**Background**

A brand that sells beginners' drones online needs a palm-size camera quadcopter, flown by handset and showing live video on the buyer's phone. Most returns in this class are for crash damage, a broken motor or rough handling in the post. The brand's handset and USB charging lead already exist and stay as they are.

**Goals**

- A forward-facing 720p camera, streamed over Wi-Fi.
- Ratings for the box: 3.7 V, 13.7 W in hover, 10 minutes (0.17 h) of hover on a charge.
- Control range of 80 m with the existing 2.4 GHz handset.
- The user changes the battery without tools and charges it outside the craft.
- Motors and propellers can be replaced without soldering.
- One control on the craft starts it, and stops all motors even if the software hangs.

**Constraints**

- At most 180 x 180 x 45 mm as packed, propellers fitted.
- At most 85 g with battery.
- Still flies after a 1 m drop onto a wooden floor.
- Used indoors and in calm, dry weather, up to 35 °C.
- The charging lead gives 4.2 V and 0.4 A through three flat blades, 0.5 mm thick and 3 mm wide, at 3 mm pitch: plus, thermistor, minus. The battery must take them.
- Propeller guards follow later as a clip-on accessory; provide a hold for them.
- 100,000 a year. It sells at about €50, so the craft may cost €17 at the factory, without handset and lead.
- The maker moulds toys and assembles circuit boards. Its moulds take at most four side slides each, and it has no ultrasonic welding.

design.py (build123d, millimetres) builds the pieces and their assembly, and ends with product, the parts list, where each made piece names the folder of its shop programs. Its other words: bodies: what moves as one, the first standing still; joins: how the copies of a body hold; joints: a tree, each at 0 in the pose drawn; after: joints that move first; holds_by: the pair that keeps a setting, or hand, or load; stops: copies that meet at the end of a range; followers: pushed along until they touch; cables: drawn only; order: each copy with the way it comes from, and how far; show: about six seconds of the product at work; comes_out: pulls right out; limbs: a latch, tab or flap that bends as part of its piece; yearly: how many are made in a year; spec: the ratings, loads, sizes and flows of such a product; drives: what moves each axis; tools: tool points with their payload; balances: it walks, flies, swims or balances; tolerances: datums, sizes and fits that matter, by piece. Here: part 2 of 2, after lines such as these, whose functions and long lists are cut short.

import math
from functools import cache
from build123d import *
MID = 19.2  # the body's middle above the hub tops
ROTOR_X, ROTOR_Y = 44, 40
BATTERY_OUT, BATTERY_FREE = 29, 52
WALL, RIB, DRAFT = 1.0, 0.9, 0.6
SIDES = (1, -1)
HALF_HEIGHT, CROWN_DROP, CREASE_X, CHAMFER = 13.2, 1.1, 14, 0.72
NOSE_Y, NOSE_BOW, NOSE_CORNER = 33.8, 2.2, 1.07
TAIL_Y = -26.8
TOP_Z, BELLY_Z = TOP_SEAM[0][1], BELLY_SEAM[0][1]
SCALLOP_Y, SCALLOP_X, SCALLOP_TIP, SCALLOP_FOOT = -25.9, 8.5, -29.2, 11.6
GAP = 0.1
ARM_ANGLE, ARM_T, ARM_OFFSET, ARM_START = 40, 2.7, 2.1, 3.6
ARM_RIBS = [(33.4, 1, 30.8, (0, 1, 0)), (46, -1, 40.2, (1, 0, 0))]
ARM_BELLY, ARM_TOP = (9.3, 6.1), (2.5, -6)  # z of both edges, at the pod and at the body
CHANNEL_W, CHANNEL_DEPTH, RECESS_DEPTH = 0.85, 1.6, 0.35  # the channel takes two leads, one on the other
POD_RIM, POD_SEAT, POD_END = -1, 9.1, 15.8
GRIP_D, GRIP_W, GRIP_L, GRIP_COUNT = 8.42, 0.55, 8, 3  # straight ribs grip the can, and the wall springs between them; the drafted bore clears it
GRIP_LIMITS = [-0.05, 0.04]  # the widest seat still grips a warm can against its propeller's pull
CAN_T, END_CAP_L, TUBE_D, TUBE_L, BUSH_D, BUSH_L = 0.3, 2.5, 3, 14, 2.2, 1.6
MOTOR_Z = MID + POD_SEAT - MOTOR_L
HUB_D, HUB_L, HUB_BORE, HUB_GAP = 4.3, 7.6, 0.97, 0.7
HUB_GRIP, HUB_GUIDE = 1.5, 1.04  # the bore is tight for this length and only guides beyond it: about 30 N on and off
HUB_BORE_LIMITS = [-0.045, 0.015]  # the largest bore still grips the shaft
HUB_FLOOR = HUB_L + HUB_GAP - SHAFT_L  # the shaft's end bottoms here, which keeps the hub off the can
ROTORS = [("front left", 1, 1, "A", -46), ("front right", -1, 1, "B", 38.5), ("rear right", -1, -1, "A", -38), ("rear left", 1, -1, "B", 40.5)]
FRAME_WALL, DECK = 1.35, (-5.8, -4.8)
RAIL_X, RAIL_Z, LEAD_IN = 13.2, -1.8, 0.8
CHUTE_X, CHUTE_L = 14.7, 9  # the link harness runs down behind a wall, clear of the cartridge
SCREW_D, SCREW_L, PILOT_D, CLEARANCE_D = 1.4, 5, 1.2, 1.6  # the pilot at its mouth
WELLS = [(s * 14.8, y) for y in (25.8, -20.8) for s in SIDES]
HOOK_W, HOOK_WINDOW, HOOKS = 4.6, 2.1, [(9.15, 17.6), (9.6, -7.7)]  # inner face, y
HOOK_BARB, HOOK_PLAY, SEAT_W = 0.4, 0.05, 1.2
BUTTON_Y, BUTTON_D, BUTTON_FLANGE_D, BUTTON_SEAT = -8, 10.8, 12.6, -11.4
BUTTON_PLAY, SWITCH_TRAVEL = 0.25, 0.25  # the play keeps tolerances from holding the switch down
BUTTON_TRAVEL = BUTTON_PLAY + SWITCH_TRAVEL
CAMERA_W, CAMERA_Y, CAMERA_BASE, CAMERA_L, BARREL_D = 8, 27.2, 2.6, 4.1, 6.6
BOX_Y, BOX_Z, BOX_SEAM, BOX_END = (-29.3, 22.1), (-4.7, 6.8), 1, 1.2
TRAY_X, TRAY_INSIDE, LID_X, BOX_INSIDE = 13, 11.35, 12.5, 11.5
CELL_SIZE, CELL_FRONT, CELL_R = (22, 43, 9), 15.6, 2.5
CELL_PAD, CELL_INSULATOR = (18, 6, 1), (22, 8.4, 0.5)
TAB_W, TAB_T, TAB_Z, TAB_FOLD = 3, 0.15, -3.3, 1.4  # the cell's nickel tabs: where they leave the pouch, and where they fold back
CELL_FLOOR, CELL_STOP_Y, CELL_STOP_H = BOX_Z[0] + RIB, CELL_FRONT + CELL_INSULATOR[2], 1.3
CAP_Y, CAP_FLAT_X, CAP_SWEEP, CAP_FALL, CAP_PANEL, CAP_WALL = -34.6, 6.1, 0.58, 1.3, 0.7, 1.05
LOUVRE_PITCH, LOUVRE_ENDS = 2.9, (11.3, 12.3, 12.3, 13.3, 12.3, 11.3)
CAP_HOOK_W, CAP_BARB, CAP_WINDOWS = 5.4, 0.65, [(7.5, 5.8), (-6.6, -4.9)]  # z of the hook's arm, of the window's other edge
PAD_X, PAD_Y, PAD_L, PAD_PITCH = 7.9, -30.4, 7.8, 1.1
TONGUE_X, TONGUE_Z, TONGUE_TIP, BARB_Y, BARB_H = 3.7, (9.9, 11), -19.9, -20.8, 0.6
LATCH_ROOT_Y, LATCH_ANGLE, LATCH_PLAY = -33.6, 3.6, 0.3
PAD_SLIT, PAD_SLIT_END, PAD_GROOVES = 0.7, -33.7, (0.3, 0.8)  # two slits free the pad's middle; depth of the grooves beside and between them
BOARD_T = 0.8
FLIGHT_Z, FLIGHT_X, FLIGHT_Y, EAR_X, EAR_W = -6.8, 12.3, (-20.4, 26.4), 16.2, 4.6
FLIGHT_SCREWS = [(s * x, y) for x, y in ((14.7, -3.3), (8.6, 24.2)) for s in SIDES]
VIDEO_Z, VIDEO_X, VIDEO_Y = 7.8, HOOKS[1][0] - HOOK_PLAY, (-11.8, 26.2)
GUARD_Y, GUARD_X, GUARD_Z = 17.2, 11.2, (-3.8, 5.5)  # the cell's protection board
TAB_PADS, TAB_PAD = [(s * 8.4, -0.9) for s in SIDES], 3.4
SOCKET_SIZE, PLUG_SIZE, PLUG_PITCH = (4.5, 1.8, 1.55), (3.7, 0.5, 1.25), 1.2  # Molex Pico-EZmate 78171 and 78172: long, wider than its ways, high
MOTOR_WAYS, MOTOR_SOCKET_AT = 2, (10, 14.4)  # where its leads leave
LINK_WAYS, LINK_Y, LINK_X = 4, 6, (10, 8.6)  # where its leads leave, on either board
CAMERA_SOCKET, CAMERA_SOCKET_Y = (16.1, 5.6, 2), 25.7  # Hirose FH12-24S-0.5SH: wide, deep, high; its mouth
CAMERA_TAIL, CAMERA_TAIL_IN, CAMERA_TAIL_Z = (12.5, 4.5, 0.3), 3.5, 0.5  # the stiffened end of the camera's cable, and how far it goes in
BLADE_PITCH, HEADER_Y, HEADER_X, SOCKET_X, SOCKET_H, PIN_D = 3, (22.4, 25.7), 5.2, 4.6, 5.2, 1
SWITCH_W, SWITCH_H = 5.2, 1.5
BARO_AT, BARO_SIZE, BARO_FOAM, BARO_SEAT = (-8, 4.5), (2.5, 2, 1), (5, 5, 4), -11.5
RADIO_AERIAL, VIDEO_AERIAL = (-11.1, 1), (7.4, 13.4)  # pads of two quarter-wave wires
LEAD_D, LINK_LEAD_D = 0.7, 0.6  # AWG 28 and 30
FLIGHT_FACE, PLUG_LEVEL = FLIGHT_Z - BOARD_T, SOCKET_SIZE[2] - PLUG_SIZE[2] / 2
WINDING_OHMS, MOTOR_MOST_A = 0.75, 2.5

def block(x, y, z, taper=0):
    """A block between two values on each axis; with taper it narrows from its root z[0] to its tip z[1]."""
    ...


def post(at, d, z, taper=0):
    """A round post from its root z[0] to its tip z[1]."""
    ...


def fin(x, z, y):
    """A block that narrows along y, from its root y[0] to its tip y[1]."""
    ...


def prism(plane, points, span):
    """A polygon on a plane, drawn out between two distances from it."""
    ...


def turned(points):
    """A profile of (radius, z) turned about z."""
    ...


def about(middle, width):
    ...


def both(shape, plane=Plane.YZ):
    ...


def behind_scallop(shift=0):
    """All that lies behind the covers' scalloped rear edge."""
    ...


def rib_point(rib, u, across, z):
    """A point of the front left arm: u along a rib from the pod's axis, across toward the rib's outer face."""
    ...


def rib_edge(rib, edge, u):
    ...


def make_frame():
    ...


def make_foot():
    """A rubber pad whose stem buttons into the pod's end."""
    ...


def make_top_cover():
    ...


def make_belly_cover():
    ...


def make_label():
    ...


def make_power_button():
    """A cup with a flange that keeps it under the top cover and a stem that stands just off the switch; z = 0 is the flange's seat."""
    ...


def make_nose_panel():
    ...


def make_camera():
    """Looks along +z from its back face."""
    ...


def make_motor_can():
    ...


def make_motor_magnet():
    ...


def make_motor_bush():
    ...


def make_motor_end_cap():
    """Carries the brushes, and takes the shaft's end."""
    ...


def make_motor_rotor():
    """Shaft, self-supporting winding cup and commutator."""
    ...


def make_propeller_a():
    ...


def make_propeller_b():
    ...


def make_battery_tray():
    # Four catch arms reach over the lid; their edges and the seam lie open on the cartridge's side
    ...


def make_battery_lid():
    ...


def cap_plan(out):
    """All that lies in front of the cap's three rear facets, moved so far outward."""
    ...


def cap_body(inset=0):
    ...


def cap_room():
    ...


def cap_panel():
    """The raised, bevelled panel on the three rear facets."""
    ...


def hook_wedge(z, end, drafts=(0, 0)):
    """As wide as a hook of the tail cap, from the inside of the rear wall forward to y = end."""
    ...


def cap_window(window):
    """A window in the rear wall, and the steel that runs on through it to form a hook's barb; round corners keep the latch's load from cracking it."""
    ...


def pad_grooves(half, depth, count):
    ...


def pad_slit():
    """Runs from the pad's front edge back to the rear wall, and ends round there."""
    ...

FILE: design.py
def make_tail_cap():
    front = TAIL_Y - GAP
    with BuildPart() as part:
        add(cap_body())
        add(cap_plan(0), mode=Mode.INTERSECT)
        add(cap_panel())
        add(cap_room(), mode=Mode.SUBTRACT)
        add(behind_scallop(), mode=Mode.INTERSECT)
        with BuildPart(mode=Mode.SUBTRACT):  # louvres
            for k, end in enumerate(LOUVRE_ENDS):
                z = about((2.5 - k) * LOUVRE_PITCH, 1)
                add([block((-end, end), (-40, -27), z)] if k < 4 else both(block((CAP_FLAT_X + 1.3, end), (-40, -27), z)))
            add(cap_plan(CAP_PANEL - 0.5), mode=Mode.SUBTRACT)
        # Each latch: the middle of an oval ribbed pad is slit free and runs on as a tongue, whose barb catches inside the cover
        low, high = TONGUE_Z
        tongue = [(CAP_Y + 0.5, low - 0.1), (TONGUE_TIP, low), (TONGUE_TIP, high + 0.1), (BARB_Y + 0.4, high + BARB_H), (BARB_Y, high + BARB_H), (BARB_Y, high),
                  (TAIL_Y - 2, high), (CAP_Y + 0.5, high - 0.4)]
        with BuildPart() as riser:
            add(prism(Plane.YZ, [(CAP_Y + 0.5, high - 0.6), (SCALLOP_Y, high - 0.6), (SCALLOP_Y, high + 0.9)], about(0, 2 * TONGUE_X)))
            add(behind_scallop(), mode=Mode.INTERSECT)
        add(both(prism(Plane.YZ, tongue, about(0, 2 * TONGUE_X)), Plane.XY) + both(riser.part, Plane.XY))
        add([pad_grooves(PAD_X - 0.3, PAD_GROOVES[0], 7), pad_grooves(TONGUE_X + PAD_SLIT / 2, PAD_GROOVES[1], 5)], mode=Mode.SUBTRACT)
        add([copy for slit in both(pad_slit()) for copy in both(slit, Plane.XY)], mode=Mode.SUBTRACT)
        # Hooks, stops and guides that hold it on the cartridge
        for window in CAP_WINDOWS:
            z, s = window[0], math.copysign(1, window[0])
            hook = [(CAP_Y + 0.5, z), (BOX_Y[0] + 1.25, z), (BOX_Y[0] + 1.25, z - s * CAP_BARB), (BOX_Y[0] + 1.5, z - s * CAP_BARB), (front, z + s * 0.2), (front, z + s * (WALL + 0.15)), (CAP_Y + 0.5, z + s * (WALL + 0.25))]
            with BuildPart():
                add(prism(Plane.YZ, hook, about(0, CAP_HOOK_W)))
                add(hook_wedge((-HALF_HEIGHT, HALF_HEIGHT), front), mode=Mode.INTERSECT)
            add(cap_window(window), mode=Mode.SUBTRACT)
        with BuildPart():
            reach = (BOX_Z[0] - 0.5, BOX_Z[1] + 0.5)
            add(both(fin(about(7.8, 1.3), reach, (CAP_Y, BOX_Y[0]))))
            for z in ((BOX_Z[1], BOX_Z[1] + 1.4), (BOX_Z[0] - 1.4, BOX_Z[0])):
                add(both(fin((7, TRAY_X + 1.45), z, (CAP_Y, front))))
            add(both(fin((TRAY_X, TRAY_X + 1.4), reach, (CAP_Y, front))))
            add(cap_plan(-0.5), mode=Mode.INTERSECT)
    return part.part


def make_cell():
    """Lies on z = 0 with its tab end at y = 0. Its tabs are soldered to the protection board while straight, and then folded back on themselves."""
    start, fold, end = (z - CELL_FLOOR for z in (TAB_Z, TAB_FOLD, TAB_PADS[0][1] - TAB_PAD / 2 + 0.2))
    near, far = CELL_INSULATOR[2], GUARD_Y - CELL_FRONT
    r = (far - near) / 2
    with BuildPart() as part:
        Box(*CELL_SIZE, align=(Align.CENTER, Align.MAX, Align.MIN))
        fillet(part.edges().filter_by(Axis.Y), CELL_R)
        for x, _ in TAB_PADS:
            with BuildSketch(Plane.YZ.offset(x)):
                with BuildLine():
                    Polyline((near, fold), (near, start + TAB_T), (0, start + TAB_T), (0, start), (near + TAB_T, start), (near + TAB_T, fold))
                    Polyline((far, fold), (far, end), (far - TAB_T, end), (far - TAB_T, fold))
                    for less in (0, TAB_T):
                        ThreePointArc((near + less, fold), (near + r, fold + r - less), (far - less, fold))
                make_face()
            extrude(amount=TAB_W / 2, both=True)
    return part.part


def pad(size):
    with BuildPart() as part:
        with BuildSketch():
            RectangleRounded(size[0], size[1], 0.5)
        extrude(amount=size[2])
    return part.part


def make_cell_pad():
    return pad(CELL_PAD)


def make_cell_insulator():
    return pad(CELL_INSULATOR)  # covers the pouch's whole end, against the tabs' joints and the socket's pins


def make_barometer_foam():
    return pad(BARO_FOAM)


# ---------------------------------------------------------------- boards and connectors

HEADER_PINS = [(k * BLADE_PITCH, sum(HEADER_Y) / 2) for k in (-1, 0, 1)]
SOCKET_PINS = [(k * BLADE_PITCH, BOX_SEAM) for k in (-1, 0, 1)]


def flight_outline():
    """Parts face the top cover, so the board's x is the body's -x."""
    with BuildSketch() as outline:
        with Locations((0, sum(FLIGHT_Y) / 2)):
            Rectangle(2 * FLIGHT_X, FLIGHT_Y[1] - FLIGHT_Y[0])
        with Locations((0, FLIGHT_SCREWS[0][1])):
            Rectangle(2 * EAR_X, EAR_W)
        fillet(outline.vertices(), 1)
    return outline.sketch


def video_outline():
    with BuildSketch() as outline:
        with Locations((0, sum(VIDEO_Y) / 2)):
            RectangleRounded(2 * VIDEO_X, VIDEO_Y[1] - VIDEO_Y[0], 0.5)
        face, y = HOOKS[0]  # the front hooks stand closer together, in notches
        with Locations(*[(s * (face - HOOK_PLAY + 1), y) for s in SIDES]):
            RectangleRounded(2, HOOK_W + 1.2, 0.6, mode=Mode.SUBTRACT)
    return outline.sketch


def protection_outline():
    with BuildSketch() as outline:
        with Locations((0, sum(GUARD_Z) / 2)):
            RectangleRounded(2 * GUARD_X, GUARD_Z[1] - GUARD_Z[0], 0.5)
    return outline.sketch


def make_flight_board():
    with BuildPart() as part:
        extrude(flight_outline(), BOARD_T)
        add([post(at, CLEARANCE_D, (0, BOARD_T)) for at in FLIGHT_SCREWS] + [post(at, PIN_D + 0.3, (0, BOARD_T)) for at in HEADER_PINS], mode=Mode.SUBTRACT)
    return part.part


def make_video_board():
    with BuildPart() as part:
        extrude(video_outline(), BOARD_T)
    return part.part


def make_protection_board():
    with BuildPart() as part:
        extrude(protection_outline(), BOARD_T)
        add([post(at, PIN_D + 0.3, (0, BOARD_T)) for at in SOCKET_PINS], mode=Mode.SUBTRACT)
    return part.part


def make_battery_header():
    """Three blades (plus, thermistor, minus) in a housing that stands on the flight board."""
    with BuildPart() as part:
        add(block((-HEADER_X, HEADER_X), HEADER_Y, (FLIGHT_Z, BOX_SEAM + SOCKET_H / 2)))
        for x, y in HEADER_PINS:
            add(post((x, y), PIN_D, (FLIGHT_Z, FLIGHT_FACE - 0.8)))
            add(prism(Plane.YZ, [(HEADER_Y[0] - back, BOX_SEAM + z) for back, z in ((0, -1.5), (3, -1.5), (3.6, -0.9), (3.6, 0.9), (3, 1.5), (0, 1.5))], about(x, 0.5)))
    return part.part


def make_battery_socket():
    """Each slot has a funnel that finds its blade; the contact springs inside are not drawn."""
    with BuildPart() as part:
        add(block((-SOCKET_X, SOCKET_X), (GUARD_Y + BOARD_T, BOX_Y[1] - GAP), about(BOX_SEAM, SOCKET_H)))
        for x, z in SOCKET_PINS:
            funnel = [(x + s * half, BOX_Y[1] - back) for s in SIDES for half, back in ((1, 0), (0.4, 0.9), (0.4, 3.8))[::s]]
            add(prism(Plane.XY, funnel, about(z, 3.5)), mode=Mode.SUBTRACT)
            with BuildSketch(Plane.XZ.offset(-GUARD_Y - BOARD_T)):
                with Locations((x, z)):
                    Circle(PIN_D / 2)
            extrude(amount=BOARD_T + 0.5)
    return part.part


def plug_shape(ways, play=0):
    """A key lies off centre at its closed end, and a detent on each side clicks into the socket."""
    length, width, low = PLUG_SIZE[0], PLUG_SIZE[1] + ways * PLUG_PITCH, SOCKET_SIZE[2] - PLUG_SIZE[2]
    z = (low, SOCKET_SIZE[2])
    return [block((-length, 0), about(0, width + play), z), block((-length - 0.4, -length), about(0.6, 0.8 + play), z),
            block(about(-length / 2, 1.2 + play), about(0, width + 0.7 + play), (low, low + 0.6))]


def socket_body(ways):
    """Stands on z = 0 and takes its plug from above; the leads leave at x = 0 toward +x."""
    return block((-SOCKET_SIZE[0], 0), about(0, SOCKET_SIZE[1] + ways * PLUG_PITCH), (0, SOCKET_SIZE[2]))


def make_motor_socket():
    with BuildPart() as part:
        add(socket_body(MOTOR_WAYS))
        add(plug_shape(MOTOR_WAYS, play=0.06), mode=Mode.SUBTRACT)
    return part.part


def make_motor_plug():
    with BuildPart() as part:
        add(plug_shape(MOTOR_WAYS))
    return part.part


def make_link_socket():
    with BuildPart() as part:
        add(socket_body(LINK_WAYS))
        add(plug_shape(LINK_WAYS, play=0.06), mode=Mode.SUBTRACT)
    return part.part


def make_link_plug():
    with BuildPart() as part:
        add(plug_shape(LINK_WAYS))
    return part.part


def make_camera_socket():
    """Stands on z = 0, its mouth at y = 0 facing +y; its flip lock is drawn shut."""
    width, depth, height = CAMERA_SOCKET
    with BuildPart() as part:
        add(block(about(0, width), (-depth, 0), (0, height)))
        add(block(about(0, CAMERA_TAIL[0] + 0.06), (-CAMERA_TAIL_IN, 0), about(CAMERA_TAIL_Z, CAMERA_TAIL[2] - 0.02)), mode=Mode.SUBTRACT)
    return part.part


def make_camera_plug():
    width, length, thickness = CAMERA_TAIL
    with BuildPart() as part:
        add(block(about(0, width), (-CAMERA_TAIL_IN, length - CAMERA_TAIL_IN), about(CAMERA_TAIL_Z, thickness)))
    return part.part


def make_switch():
    with BuildPart() as part:
        add(block(about(0, SWITCH_W), about(0, SWITCH_W), (0, 1)))
        add(post((0, 0), 2.1, (0.3, 1)), mode=Mode.SUBTRACT)
    return part.part


def make_switch_plunger():
    with BuildPart() as part:
        add(post((0, 0), 2, (0.3 + SWITCH_TRAVEL, SWITCH_H)))
    return part.part


def make_barometer():
    with BuildPart() as part:
        Box(*BARO_SIZE, align=(Align.CENTER, Align.CENTER, Align.MIN))
    return part.part


def make_screw():
    """A pan-head thread-forming screw with a cross recess."""
    with BuildPart() as part:
        add(turned([(0, -SCREW_L), (0.15, -SCREW_L), (SCREW_D / 2, 1.1 - SCREW_L), (SCREW_D / 2, 0), (1.35, 0), (1.35, 0.67), (0.95, 1.16), (0, 1.16)]))
        with BuildSketch(Plane.XY.offset(0.5)):
            Rectangle(1.5, 0.35)
            Rectangle(0.35, 1.5)
        extrude(amount=1, mode=Mode.SUBTRACT)
    return part.part


# ---------------------------------------------------------------- places

BODY = Pos(0, 0, MID)
CARTRIDGE = Pos(0, -BATTERY_OUT, MID)
MOTORS = [Pos(sx * ROTOR_X, sy * ROTOR_Y, MOTOR_Z) for _, sx, sy, _, _ in ROTORS]


def on_flight_board(x, y, height=0, turn=0):
    """A place on the flight board's face; with no turn, a socket's mouth faces -x."""
    return Pos(x, y, MID + FLIGHT_FACE - height) * Rot(0, 0, turn) * Rot(0, 180, 0)


def hub_places(hand):
    return [Pos(sx * ROTOR_X, sy * ROTOR_Y, 0) * Rot(0, 0, angle) for _, sx, sy, own, angle in ROTORS if own == hand]


MOTOR_SOCKETS = [on_flight_board(sx * MOTOR_SOCKET_AT[0], sy * MOTOR_SOCKET_AT[1], turn=90 + 90 * sx) for _, sx, sy, _, _ in ROTORS]
LINK_SOCKETS = [on_flight_board(LINK_X[0], LINK_Y, turn=180), Pos(LINK_X[1], LINK_Y, MID + VIDEO_Z + BOARD_T)]
CAMERA_SOCKET_AT = Pos(0, CAMERA_SOCKET_Y, MID + VIDEO_Z + BOARD_T)

if __name__ == "__main__":
    can, magnet, bush, end_cap, rotor = make_motor_can(), make_motor_magnet(), make_motor_bush(), make_motor_end_cap(), make_motor_rotor()
    propeller_a, propeller_b, foot = make_propeller_a(), make_propeller_b(), make_foot()
    motor_socket, motor_plug, link_socket, link_plug = make_motor_socket(), make_motor_plug(), make_link_socket(), make_link_plug()
    screw = make_screw()
    assembly = Compound(children=[
        BODY * make_frame(),  # Frame-1
        BODY * make_top_cover(),  # Top cover-1
        BODY * make_belly_cover(),  # Belly cover-1
        BODY * make_label(),  # Label-1
        BODY * make_nose_panel(),  # Nose panel-1
        Location((0, CAMERA_Y, MID), (-90, 0, 0)) * make_camera(),  # Camera-1
        Pos(0, BUTTON_Y, MID + BUTTON_SEAT) * make_power_button(),  # Power button-1
        *[Pos(x, y, MID + BELLY_Z + WALL) * screw for x, y in WELLS],  # Cover screw
        *[place * can for place in MOTORS],  # Motor can
        *[place * magnet for place in MOTORS],  # Motor magnet
        *[place * Pos(0, 0, z) * bush for place in MOTORS for z in (0, TUBE_L - BUSH_L)],  # Motor bush
        *[place * end_cap for place in MOTORS],  # Motor end cap
        *[place * rotor for place in MOTORS],  # Motor rotor
        *[place * propeller_a for place in hub_places("A")],  # Propeller A
        *[place * propeller_b for place in hub_places("B")],  # Propeller B
        *[Pos(sx * ROTOR_X, sy * ROTOR_Y, MID + POD_END) * foot for _, sx, sy, _, _ in ROTORS],  # Foot
        on_flight_board(0, 0, -BOARD_T) * make_flight_board(),  # Flight board-1
        *[on_flight_board(x, y) * screw for x, y in FLIGHT_SCREWS],  # Board screw
        on_flight_board(0, BUTTON_Y) * make_switch(),  # Switch-1
        on_flight_board(0, BUTTON_Y) * make_switch_plunger(),  # Switch plunger-1
        on_flight_board(*BARO_AT) * make_barometer(),  # Barometer-1
        Pos(*BARO_AT, MID + BARO_SEAT) * make_barometer_foam(),  # Barometer foam-1
        BODY * make_battery_header(),  # Battery header-1
        *[place * motor_socket for place in MOTOR_SOCKETS],  # Motor socket
        *[place * motor_plug for place in MOTOR_SOCKETS],  # Motor plug
        Pos(0, 0, MID + VIDEO_Z) * make_video_board(),  # Video board-1
        *[place * link_socket for place in LINK_SOCKETS],  # Link socket
        *[place * link_plug for place in LINK_SOCKETS],  # Link plug
        CAMERA_SOCKET_AT * make_camera_socket(),  # Camera socket-1
        CAMERA_SOCKET_AT * make_camera_plug(),  # Camera plug-1
        CARTRIDGE * make_battery_tray(),  # Battery tray-1
        CARTRIDGE * make_battery_lid(),  # Battery lid-1
        CARTRIDGE * make_tail_cap(),  # Tail cap-1
        CARTRIDGE * Pos(0, CELL_FRONT, CELL_FLOOR) * make_cell(),  # Cell-1
        CARTRIDGE * Location((0, CELL_FRONT - CELL_SIZE[1], 0.5), (90, 0, 0)) * make_cell_pad(),  # Cell pad-1
        CARTRIDGE * Location((0, CELL_FRONT, TAB_Z + TAB_T + CELL_INSULATOR[1] / 2), (-90, 0, 0)) * make_cell_insulator(),  # Cell insulator-1
        CARTRIDGE * Plane((0, GUARD_Y, 0), x_dir=(-1, 0, 0), z_dir=(0, 1, 0)).location * make_protection_board(),  # Protection board-1
        CARTRIDGE * make_battery_socket(),  # Battery socket-1
    ])


def way_point(body, at, heading, sx=1, sy=1):
    return [body, [round(sx * at[0], 2), round(sy * at[1], 2), round(at[2] + MID, 2)], [round(sx * heading[0], 3), round(sy * heading[1], 3), round(heading[2], 3)]]


def motor_lead(sx, sy, hand, k, colour):
    """From the motor's end cap along the arm's forward rib, down beside the cartridge and through the deck to its plug.

    Lead 1 lies under lead 2 in the channel. It takes way 1 in an A motor's plug, and way 2 in a B motor's.
    """
    rib = ARM_RIBS[0] if sy > 0 else ARM_RIBS[1]
    root, layer, way = rib[2], (k - 1) * LEAD_D, k if hand == "A" else MOTOR_WAYS + 1 - k
    spot = lambda u, z, across=0: tuple(rib_point(rib, u, across, z))
    along = lambda rise, across=0: tuple((rib_point(rib, 1, across, rise) - rib_point(rib, 0, 0, 0)).normalized())
    fall, bed = (ARM_BELLY[1] - ARM_BELLY[0]) / (root - ARM_START), CHANNEL_DEPTH - LEAD_D / 2 - 0.1 - layer
    drop = rib_point(rib, root + 2.7, 0, 0)
    plug_x, plug_z, aside = MOTOR_SOCKET_AT[0], FLIGHT_FACE - PLUG_LEVEL, sx * sy * (1.5 - way) * PLUG_PITCH
    plug_y = MOTOR_SOCKET_AT[1] + aside
    route = [(spot(-0.6 - 2 * layer, POD_SEAT, -1.6), along(1.6, 0.2)), (spot(3.4, POD_SEAT + 0.55 + layer, -0.7), along(-0.05, 0.4)), (spot(6, POD_SEAT + 0.3 + layer), along(-0.25)),
             *[(spot(u, rib_edge(rib, ARM_BELLY, u) - bed), along(fall)) for u in (12.5, root - 0.4)],
             (spot(root + 2.6 + 1.1 * layer, 2.4), DOWN), *[((drop.X, drop.Y - 1.1 * layer, z), DOWN) for z in (RAIL_Z, DECK[1])],
             ((plug_x + 3.3 - 0.7 * sy * aside, MOTOR_SOCKET_AT[1] + sy * 3.6, plug_z + 0.2), (-0.15, -sy, -0.1)), ((plug_x, plug_y, plug_z), (-1, 0, 0))]
    return {"d": LEAD_D, "finish": colour + " plastic", "through": [way_point("frame", at, heading, sx, sy) for at, heading in route]}


def link_lead(k, colour):
    """From the video board's plug over the chute's wall, down the chute and through the deck to the flight board's."""
    y, x, radius = LINK_Y + (k - 1.5) * PLUG_PITCH, CHUTE_X + 0.8, 2.4
    high, low = VIDEO_Z + BOARD_T + PLUG_LEVEL, FLIGHT_FACE - PLUG_LEVEL
    route = [((LINK_X[1], y, high), (1, 0, 0)), ((x - radius, y, high), (1, 0, 0)), ((x, y, high - radius), DOWN),
             ((x, y, low + radius), DOWN), ((x - radius, y, low), (-1, 0, 0)), ((LINK_X[0], y, low), (-1, 0, 0))]
    return {"d": LINK_LEAD_D, "finish": colour + " plastic", "through": [way_point("frame", at, heading) for at, heading in route]}


def camera_cable():
    """A flat cable, 8 wide up to its end, folded once over the bulkhead and round the video board's edge."""
    start, fold, top = CAMERA_Y + 0.7, BOX_Y[1] + 1, VIDEO_Z + BOARD_T + CAMERA_TAIL_Z
    back, ahead = (0, -1, 0), (0, 1, 0)
    route = [(start, CAMERA_W / 2, UP), (start - 1.1, 5.2, back), (fold + 0.9, 5.2, back), (fold, 6.1, UP), (fold + 0.9, 7, ahead),
             (start - 0.3, 7, ahead), (start + 0.8, (7 + top) / 2, UP), (start - 0.3, top, back), (CAMERA_SOCKET_Y + CAMERA_TAIL[1] - CAMERA_TAIL_IN, top, back)]
    return {"d": 0.15, "finish": "#c8781e plastic", "through": [way_point("frame", (0, y, z), heading) for y, z, heading in route]}


def aerial(pad_at, face, rise, bends):
    """A quarter-wave wire that rises from its pad and lies over the board; bends: (place, heading)."""
    way = [((*pad_at, face), (0, -1, math.copysign(1, rise)))] + [((*at, face + rise), (*heading, 0)) for at, heading in bends]
    return {"d": 0.5, "finish": "white plastic", "through": [way_point("frame", at, heading) for at, heading in way]}


def copies(name, count, first=1):
    return [f"{name}-{k}" for k in range(first, first + count)]


def motor_parts(k):
    return [f"Motor can-{k}", f"Motor magnet-{k}", *copies("Motor bush", 2, 2 * k - 1), f"Motor end cap-{k}", f"Motor rotor-{k}"]


def latch(name, way):
    half, z = TONGUE_X + PAD_SLIT / 2, sorted((way * (TONGUE_Z[0] - 0.4), way * 14))
    return {"name": name, "of": "Tail cap-1", "box": [[-half, LATCH_ROOT_Y, z[0]], [half, TONGUE_TIP + 0.5, z[1]]],
            "at": [0, LATCH_ROOT_Y - BATTERY_OUT, MID + way * sum(TONGUE_Z) / 2], "axis": [-way, 0, 0], "range": [0, LATCH_ANGLE]}


def moulded(folder, material="ABS", finish="#202425 plastic"):
    return {"folder": folder, "material": material, "finish": finish}


def bought(name, finish, material, grams):
    return {"bought": name, "finish": finish, "material": material, "grams": grams}


MOTOR = f"coreless brushed DC motor 8520, 3.7 V 7 W, 43000 rpm unloaded, {WINDING_OHMS} ohm, reversible, 1 mm shaft"
SWITCH = "tactile switch Alps SKQG 5.2 x 5.2 x 1.5, 3.4 N, 12 V 50 mA"
NUMBERS = range(1, len(ROTORS) + 1)
ROTOR_NAMES = [name + " rotor" for name, *_ in ROTORS]
PROPELLERS = ["Propeller A-1", "Propeller B-1", "Propeller A-2", "Propeller B-2"]
LEAD_COLOURS = ("black", "#1689c9")
UP, DOWN = [0, 0, 1], [0, 0, -1]
SPIN = lambda degrees: {name: degrees * (1 if rotor[3] == "A" else -1) for name, rotor in zip(ROTOR_NAMES, ROTORS)}

product = {
    "name": "FTX camera quadcopter",
    "yearly": 100000,
    "pieces": {
        "Frame": moulded("frame"),
        "Top cover": moulded("top_cover"),
        "Belly cover": moulded("belly_cover"),
        "Nose panel": moulded("nose_panel"),
        "Power button": moulded("power_button"),
        "Propeller A": moulded("propeller_a", "PA6", "#2e3132 plastic"),
        "Propeller B": moulded("propeller_b", "PA6", "#2e3132 plastic"),
        "Foot": moulded("foot", "silicone", "black rubber"),
        "Battery tray": moulded("battery_tray"),
        "Battery lid": moulded("battery_lid"),
        "Tail cap": moulded("tail_cap"),
        "Cell pad": {"folder": "cell_pad", "material": "foam", "finish": "dark grey foam"},
        "Cell insulator": {"folder": "cell_insulator", "material": "card", "finish": "#4f7468 paper"},
        "Barometer foam": {"folder": "barometer_foam", "material": "foam", "finish": "dark grey foam"},
        "Flight board": {"folder": "flight_board", "material": "FR4", "finish": "green plastic"},
        "Video board": {"folder": "video_board", "material": "FR4", "finish": "green plastic"},
        "Protection board": {"folder": "protection_board", "material": "FR4", "finish": "green plastic"},
        "Motor can": bought(MOTOR, "chrome", "steel", 1.7),
        "Motor magnet": bought(MOTOR, "nickel", "steel", 2.2),
        "Motor bush": bought(MOTOR, "bronze", "bronze", 0.03),
        "Motor end cap": bought(MOTOR, "dark grey plastic", "PA6", 0.14),
        "Motor rotor": bought(MOTOR, "copper", "steel", 1.1),
        "Camera": bought("fixed-focus camera module OV2640 with JPEG encoder, 720p, 8 x 8 mm, 3.3 V at most, 0.15 W, with 24-way flat cable", "black plastic", "PC", 0.5),
        "Camera plug": bought("stiffened end of the flat cable, 24 way, 0.5 mm pitch", "#c8781e plastic", "PET", 0.02),
        "Camera socket": bought("Hirose FH12-24S-0.5SH socket with flip-lock clamp, 24 way, 0.5 mm pitch", "white plastic", "PA6", 0.25),
        "Cell": bought("lithium polymer pouch cell 902243, 3.7 V 700 mAh 20C, with nickel tabs", "aluminium", "aluminium", 18),
        "Battery header": bought("battery blade header, 3 way, 3 mm pitch, 13 A, right angle", "black plastic", "PA6", 0.7),
        "Battery socket": bought("battery blade receptacle, 3 way, 3 mm pitch, 13 A, upright", "black plastic", "PA6", 0.5),
        "Motor socket": bought("Molex Pico-EZmate 78171-0002 socket, 2 way, 3 A", "black plastic", "PA6", 0.04),
        "Motor plug": bought("Molex Pico-EZmate 78172-0002 plug, 2 way, 3 A", "white plastic", "PA6", 0.03),
        "Link socket": bought("Molex Pico-EZmate 78171-0004 socket, 4 way, 2 A", "black plastic", "PA6", 0.07),
        "Link plug": bought("Molex Pico-EZmate 78172-0004 plug, 4 way, 2 A", "white plastic", "PA6", 0.05),
        "Switch": bought(SWITCH, "stainless steel", "PA6", 0.06),
        "Switch plunger": bought(SWITCH, "brass", "brass", 0.02),
        "Barometer": bought("pressure sensor BMP280, 3.3 V", "stainless steel", "stainless steel", 0.01),
        "Label": bought("round self-adhesive paper label, 10 mm", "white paper", "card", 0.01),
        "Cover screw": {"bought": "TAPPING 1.4x5", "finish": "blackened steel"},
        "Board screw": {"bought": "TAPPING 1.4x5", "finish": "blackened steel"},
    },
    "bodies": {
        "frame": ["Frame-1"],
        **{name: [f"Motor rotor-{k}", propeller] for k, name, propeller in zip(NUMBERS, ROTOR_NAMES, PROPELLERS)},
        "battery": ["Battery tray-1", "Battery lid-1", "Tail cap-1", "Cell-1", "Cell pad-1", "Cell insulator-1", "Protection board-1", "Battery socket-1"],
        "button": ["Power button-1"],
        "plunger": ["Switch plunger-1"],
    },
    "joins": [
        *[[f"Motor can-{k}", "Frame-1", "press"] for k in NUMBERS],
        *[[propeller, f"Motor rotor-{k}", "press"] for k, propeller in zip(NUMBERS, PROPELLERS)],
        *[[f"Foot-{k}", "Frame-1", "snap"] for k in NUMBERS],
        *[[part, "Flight board-1", "solder"] for part in [*copies("Motor socket", 4), "Link socket-1", "Switch-1", "Barometer-1", "Battery header-1"]],
        *[[f"Motor plug-{k}", f"Motor socket-{k}", "snap"] for k in NUMBERS],
        *[[f"Link plug-{k}", f"Link socket-{k}", "snap"] for k in (1, 2)],
        *[[part, "Video board-1", "solder"] for part in ("Link socket-2", "Camera socket-1")],
        ["Camera plug-1", "Camera socket-1", "clamp"],
        ["Barometer foam-1", "Top cover-1", "glue"],  # its bare face lies on the sensor, so that no glue comes near the port
        ["Top cover-1", "Frame-1", "snap"],
        ["Video board-1", "Belly cover-1", "snap"],
        ["Label-1", "Belly cover-1", "glue"],
        *[[part, "Protection board-1", "solder"] for part in ("Battery socket-1", "Cell-1")],
        ["Cell-1", "Battery tray-1", "glue"],  # double-sided tape
        ["Cell pad-1", "Cell-1", "glue"],
        ["Cell insulator-1", "Cell-1", "glue"],
        ["Battery lid-1", "Battery tray-1", "snap"],
        ["Tail cap-1", "Battery tray-1", "snap"],
        ["Tail cap-1", "Battery lid-1", "snap"],
    ],
    "joints": [
        *[{"name": name, "type": "hinge", "on": "frame", "moves": name, "at": [sx * ROTOR_X, sy * ROTOR_Y, MOTOR_Z], "axis": UP} for name, (_, sx, sy, _, _) in zip(ROTOR_NAMES, ROTORS)],
        {"name": "battery", "type": "slide", "on": "frame", "moves": "battery", "at": [0, TAIL_Y, MID + BOX_SEAM], "axis": [0, 1, 0], "range": [BATTERY_OUT - BATTERY_FREE, BATTERY_OUT],
         "comes_out": True, "after": {"belly latch": LATCH_ANGLE, "top latch": LATCH_ANGLE}, "holds_by": ["Tail cap-1", "Belly cover-1"]},
        # The button floats in its play between the cover and the switch
        {"name": "button", "type": "slide", "on": "frame", "moves": "button", "at": [0, BUTTON_Y, MID + BUTTON_SEAT], "axis": UP, "range": [0, BUTTON_TRAVEL], "holds_by": "hand"},
        {"name": "switch", "type": "slide", "on": "frame", "moves": "plunger", "at": [0, BUTTON_Y, MID + FLIGHT_FACE], "axis": UP, "range": [0, SWITCH_TRAVEL]},
    ],
    "followers": [{"joint": "switch", "between": ["Switch plunger-1", "Power button-1"], "toward": -1}],  # the switch's dome returns it
    # Each latch bends at its root and in the cap's rear wall: 8 N on the pad's middle free the barb
    "limbs": [latch("belly latch", 1), latch("top latch", -1)],
    "stops": [
        {"joint": "battery", "at": BATTERY_OUT, "between": ["Tail cap-1", "Frame-1"]},
        {"joint": "button", "at": 0, "between": ["Power button-1", "Top cover-1"]},
        {"joint": "switch", "at": SWITCH_TRAVEL, "between": ["Switch plunger-1", "Switch-1"]},
    ],

    # Direct drive, 0.8 mN m an ampere. Hover: 13,800 rpm, 0.92 mN m, 1.3 A; 1.4 W of heat warms the can by 32 K in the propeller's wash.
    # Full throttle with warm windings, on a half-charged cell (3.7 V behind 60 milliohm, and 80 in each branch): 17,100 rpm, 1.4 mN m, 1.9 A, 1.5 times the weight.
    # Rated is what the motor gives at 1.75 A, peak at the controller's limit of 2.5 A
    "drives": [{"joint": name, "by": [f"Motor can-{k}", f"Motor rotor-{k}"], "rated": 0.0013, "peak": 0.0019, "speed": 107000, "brake": False} for k, name in zip(NUMBERS, ROTOR_NAMES)],
    "tools": [{"on": "Camera-1", "at": [0, NOSE_Y, MID], "payload_kg": 0}],
    "balances": True,
    # Rails
    #   VBAT, 3.7 V, 3.7 A in hover and 10.5 A at most: cell (14 A, 28 A in bursts), its two tabs, protection board (DW01A and two CSD16327Q3,
    #     which trip at about 15 A; thermistor), blade receptacle and header (13 A). It feeds only the main switch Q5, the button and U5
    #   VMOT, 3.7 V, 10.5 A at most: VBAT behind Q5 (CSD25402Q3A), on the flight board's inner plane; for the motors and the link
    #   3.3 V, 40 mA: AP2112K U5 on the flight board, for STM32F031, MPU-6050, BMP280, nRF24L01P, four INA185 and four lights
    #   3.2 V, 250 mA: step-down TLV62569 on the video board, fed and switched on through the four link leads; for ESP32-PICO-V3-02 (2 MB of frame memory,
    #     3.0 V at least) and the camera, whose 2.8 V and 1.2 V come from it through two MIC5365. It loses 0.05 V at full duty, and the controller
    #     trims the throttle so that VMOT stays above 3.1 V, which it needs to do only in the last fifth of the charge
    #   Charging, 4.2 V, 0.4 A: the drawn cartridge's three contacts take the USB lead, which holds the charger and is a separate item, like the handset
    # Motors 1 to 4: low-side CSD16301Q2 Q1 to Q4 (5 A) with B5819W, on PWM1 to PWM4; keyed plugs in J1 to J4 (3 A); two AWG 28 leads in each arm's forward rib.
    #   All four sockets have plus on way 1. A B motor is an A motor with its two leads crossed in the plug, so each keeps its hand in any socket. No brakes or encoders.
    #   A blocked rotor would take 4.7 A: the controller reads a 20 milliohm shunt under each switch through an amplifier (U6 to U9, 0.4 V an ampere),
    #   holds the mean to 2.5 A, and cuts a motor that stays there for 0.2 s
    # Gyro and barometer: I2C on the flight board. Camera: flat cable to the video board's J2. Radio and Wi-Fi: a wire aerial each
    # Heat: the video board loses 0.8 W; its thermistor slows the stream from 60 C and stops it at 70, and the cell's switches it off at 50
    # Stop: the button holds the controller in reset, without firmware; that opens Q5 and all four switches, and the craft stays off once it is let go.
    #   The transmitter's stop key and the watchdog do the same; drawing the cartridge opens VBAT
    "cables": [
        *[motor_lead(sx, sy, hand, k, colour) for _, sx, sy, hand, _ in ROTORS for k, colour in enumerate(LEAD_COLOURS, 1)],
        *[link_lead(k, colour) for k, colour in enumerate(("red", "black", "white", "yellow"))],
        aerial(RADIO_AERIAL, FLIGHT_FACE, -2.1, [((-7.5, -1.4), (1, 0)), ((0, -0.4), (1, 0)), ((7.5, -1.4), (1, -0.4)), ((11, -9), (0, -1))]),
        aerial(VIDEO_AERIAL, VIDEO_Z + BOARD_T, 1.9, [((3.5, 10.6), (-1, -0.2)), ((-6, 4), (0, -1)), ((-6, -8), (0, -1))]),
        camera_cable(),
    ],
    "order": [
        {"put": ["Frame-1"]},
        # Each motor's plug goes ahead of it, down the pod and out through its window; the leads are laid in the rib, and the plug is dropped through the deck
        *[{"put": motor_parts(k), "from": DOWN, "travel": 20} for k in NUMBERS],
        {"put": copies("Foot", 4), "from": UP, "travel": 6},
        {"group": "flight board", "steps": [
            {"put": ["Flight board-1"]},
            {"put": [*copies("Motor socket", 4), "Link socket-1", "Barometer-1"], "from": DOWN, "travel": 6},
            {"put": ["Switch-1", "Switch plunger-1"], "from": DOWN, "travel": 6},
            {"put": ["Battery header-1"], "from": UP, "travel": 6}]},
        {"put": ["@flight board"], "from": DOWN, "travel": 20},
        {"put": copies("Board screw", 4), "from": DOWN, "travel": 10},
        {"put": copies("Motor plug", 4), "from": DOWN, "travel": 8},
        # Camera and link harness are plugged in on the bench, while the video board lies open
        {"group": "nose", "steps": [{"put": ["Nose panel-1"]}, {"put": ["Camera-1"], "from": [0, -1, 0], "travel": 8}]},
        {"group": "video board", "steps": [
            {"put": ["Video board-1"]},
            {"put": ["Link socket-2", "Camera socket-1"], "from": UP, "travel": 6},
            {"put": ["Link plug-2"], "from": UP, "travel": 6},
            {"put": ["Camera plug-1"], "from": [0, 1, 0], "travel": 6}]},
        {"group": "belly", "steps": [{"put": ["Belly cover-1"]}, {"put": ["@video board"], "from": DOWN, "travel": 10}, {"put": ["@nose"], "from": DOWN, "travel": 6}]},
        # Cover and nose go down together, so that the camera's cable keeps its fold; the harness's free plug goes down the chute
        {"put": ["@belly"], "from": UP, "travel": 20},
        {"put": copies("Cover screw", 4), "from": UP, "travel": 12},
        {"put": ["Label-1"], "from": UP, "travel": 5},
        {"put": ["Link plug-1"], "from": DOWN, "travel": 8},
        {"group": "top", "steps": [{"put": ["Top cover-1"]}, {"put": ["Power button-1", "Barometer foam-1"], "from": UP, "travel": 12}]},
        {"put": ["@top"], "from": DOWN, "travel": 20},
        *[{"put": [propeller], "from": DOWN, "travel": 10} for propeller in PROPELLERS],
        {"group": "protection board", "steps": [{"put": ["Protection board-1"]}, {"put": ["Battery socket-1"], "from": [0, 1, 0], "travel": 6}]},
        {"group": "cell", "steps": [
            {"put": ["Cell-1"]},
            {"put": ["Cell pad-1"], "from": [0, -1, 0], "travel": 6},
            {"put": ["Cell insulator-1"], "from": UP, "travel": 10},
            {"put": ["@protection board"], "from": [0, 1, 0], "travel": 6}]},
        {"group": "cartridge", "steps": [
            {"put": ["Battery tray-1"]},
            {"put": ["@cell"], "from": UP, "travel": 14},
            {"put": ["Battery lid-1"], "from": UP, "travel": 10},
            {"put": ["Tail cap-1"], "from": [0, -1, 0], "travel": 14}]},
        {"put": ["@cartridge"], "from": [0, -1, 0], "travel": 30},
    ],
    "show": [
        {"move": {"belly latch": LATCH_ANGLE, "top latch": LATCH_ANGLE}, "seconds": 0.3},
        {"move": {"battery": BATTERY_OUT}, "seconds": 1.2},
        {"move": {"belly latch": 0, "top latch": 0}, "seconds": 0.2},
        {"move": {"button": BUTTON_TRAVEL}, "seconds": 0.3},
        {"move": {"button": 0}, "light": True, "seconds": 0.3},
        {"move": SPIN(360), "seconds": 1.2},
        {"move": SPIN(3240), "seconds": 3, "steady": True},
    ],
    "tolerances": {
        "Frame": {"features": [{"at": [sx * ROTOR_X, sy * ROTOR_Y, POD_SEAT - GRIP_L / 2], "d": GRIP_D, "size": GRIP_LIMITS} for _, sx, sy, _, _ in ROTORS]},
        **{name: {"features": [{"at": [HUB_BORE / 2, 0, HUB_FLOOR + HUB_GRIP / 2], "size": HUB_BORE_LIMITS}]} for name in ("Propeller A", "Propeller B")},
    },
    "spec": {"grams": 75, "volts": 3.7, "watts": 13.7, "run_hours": 0.17},
}
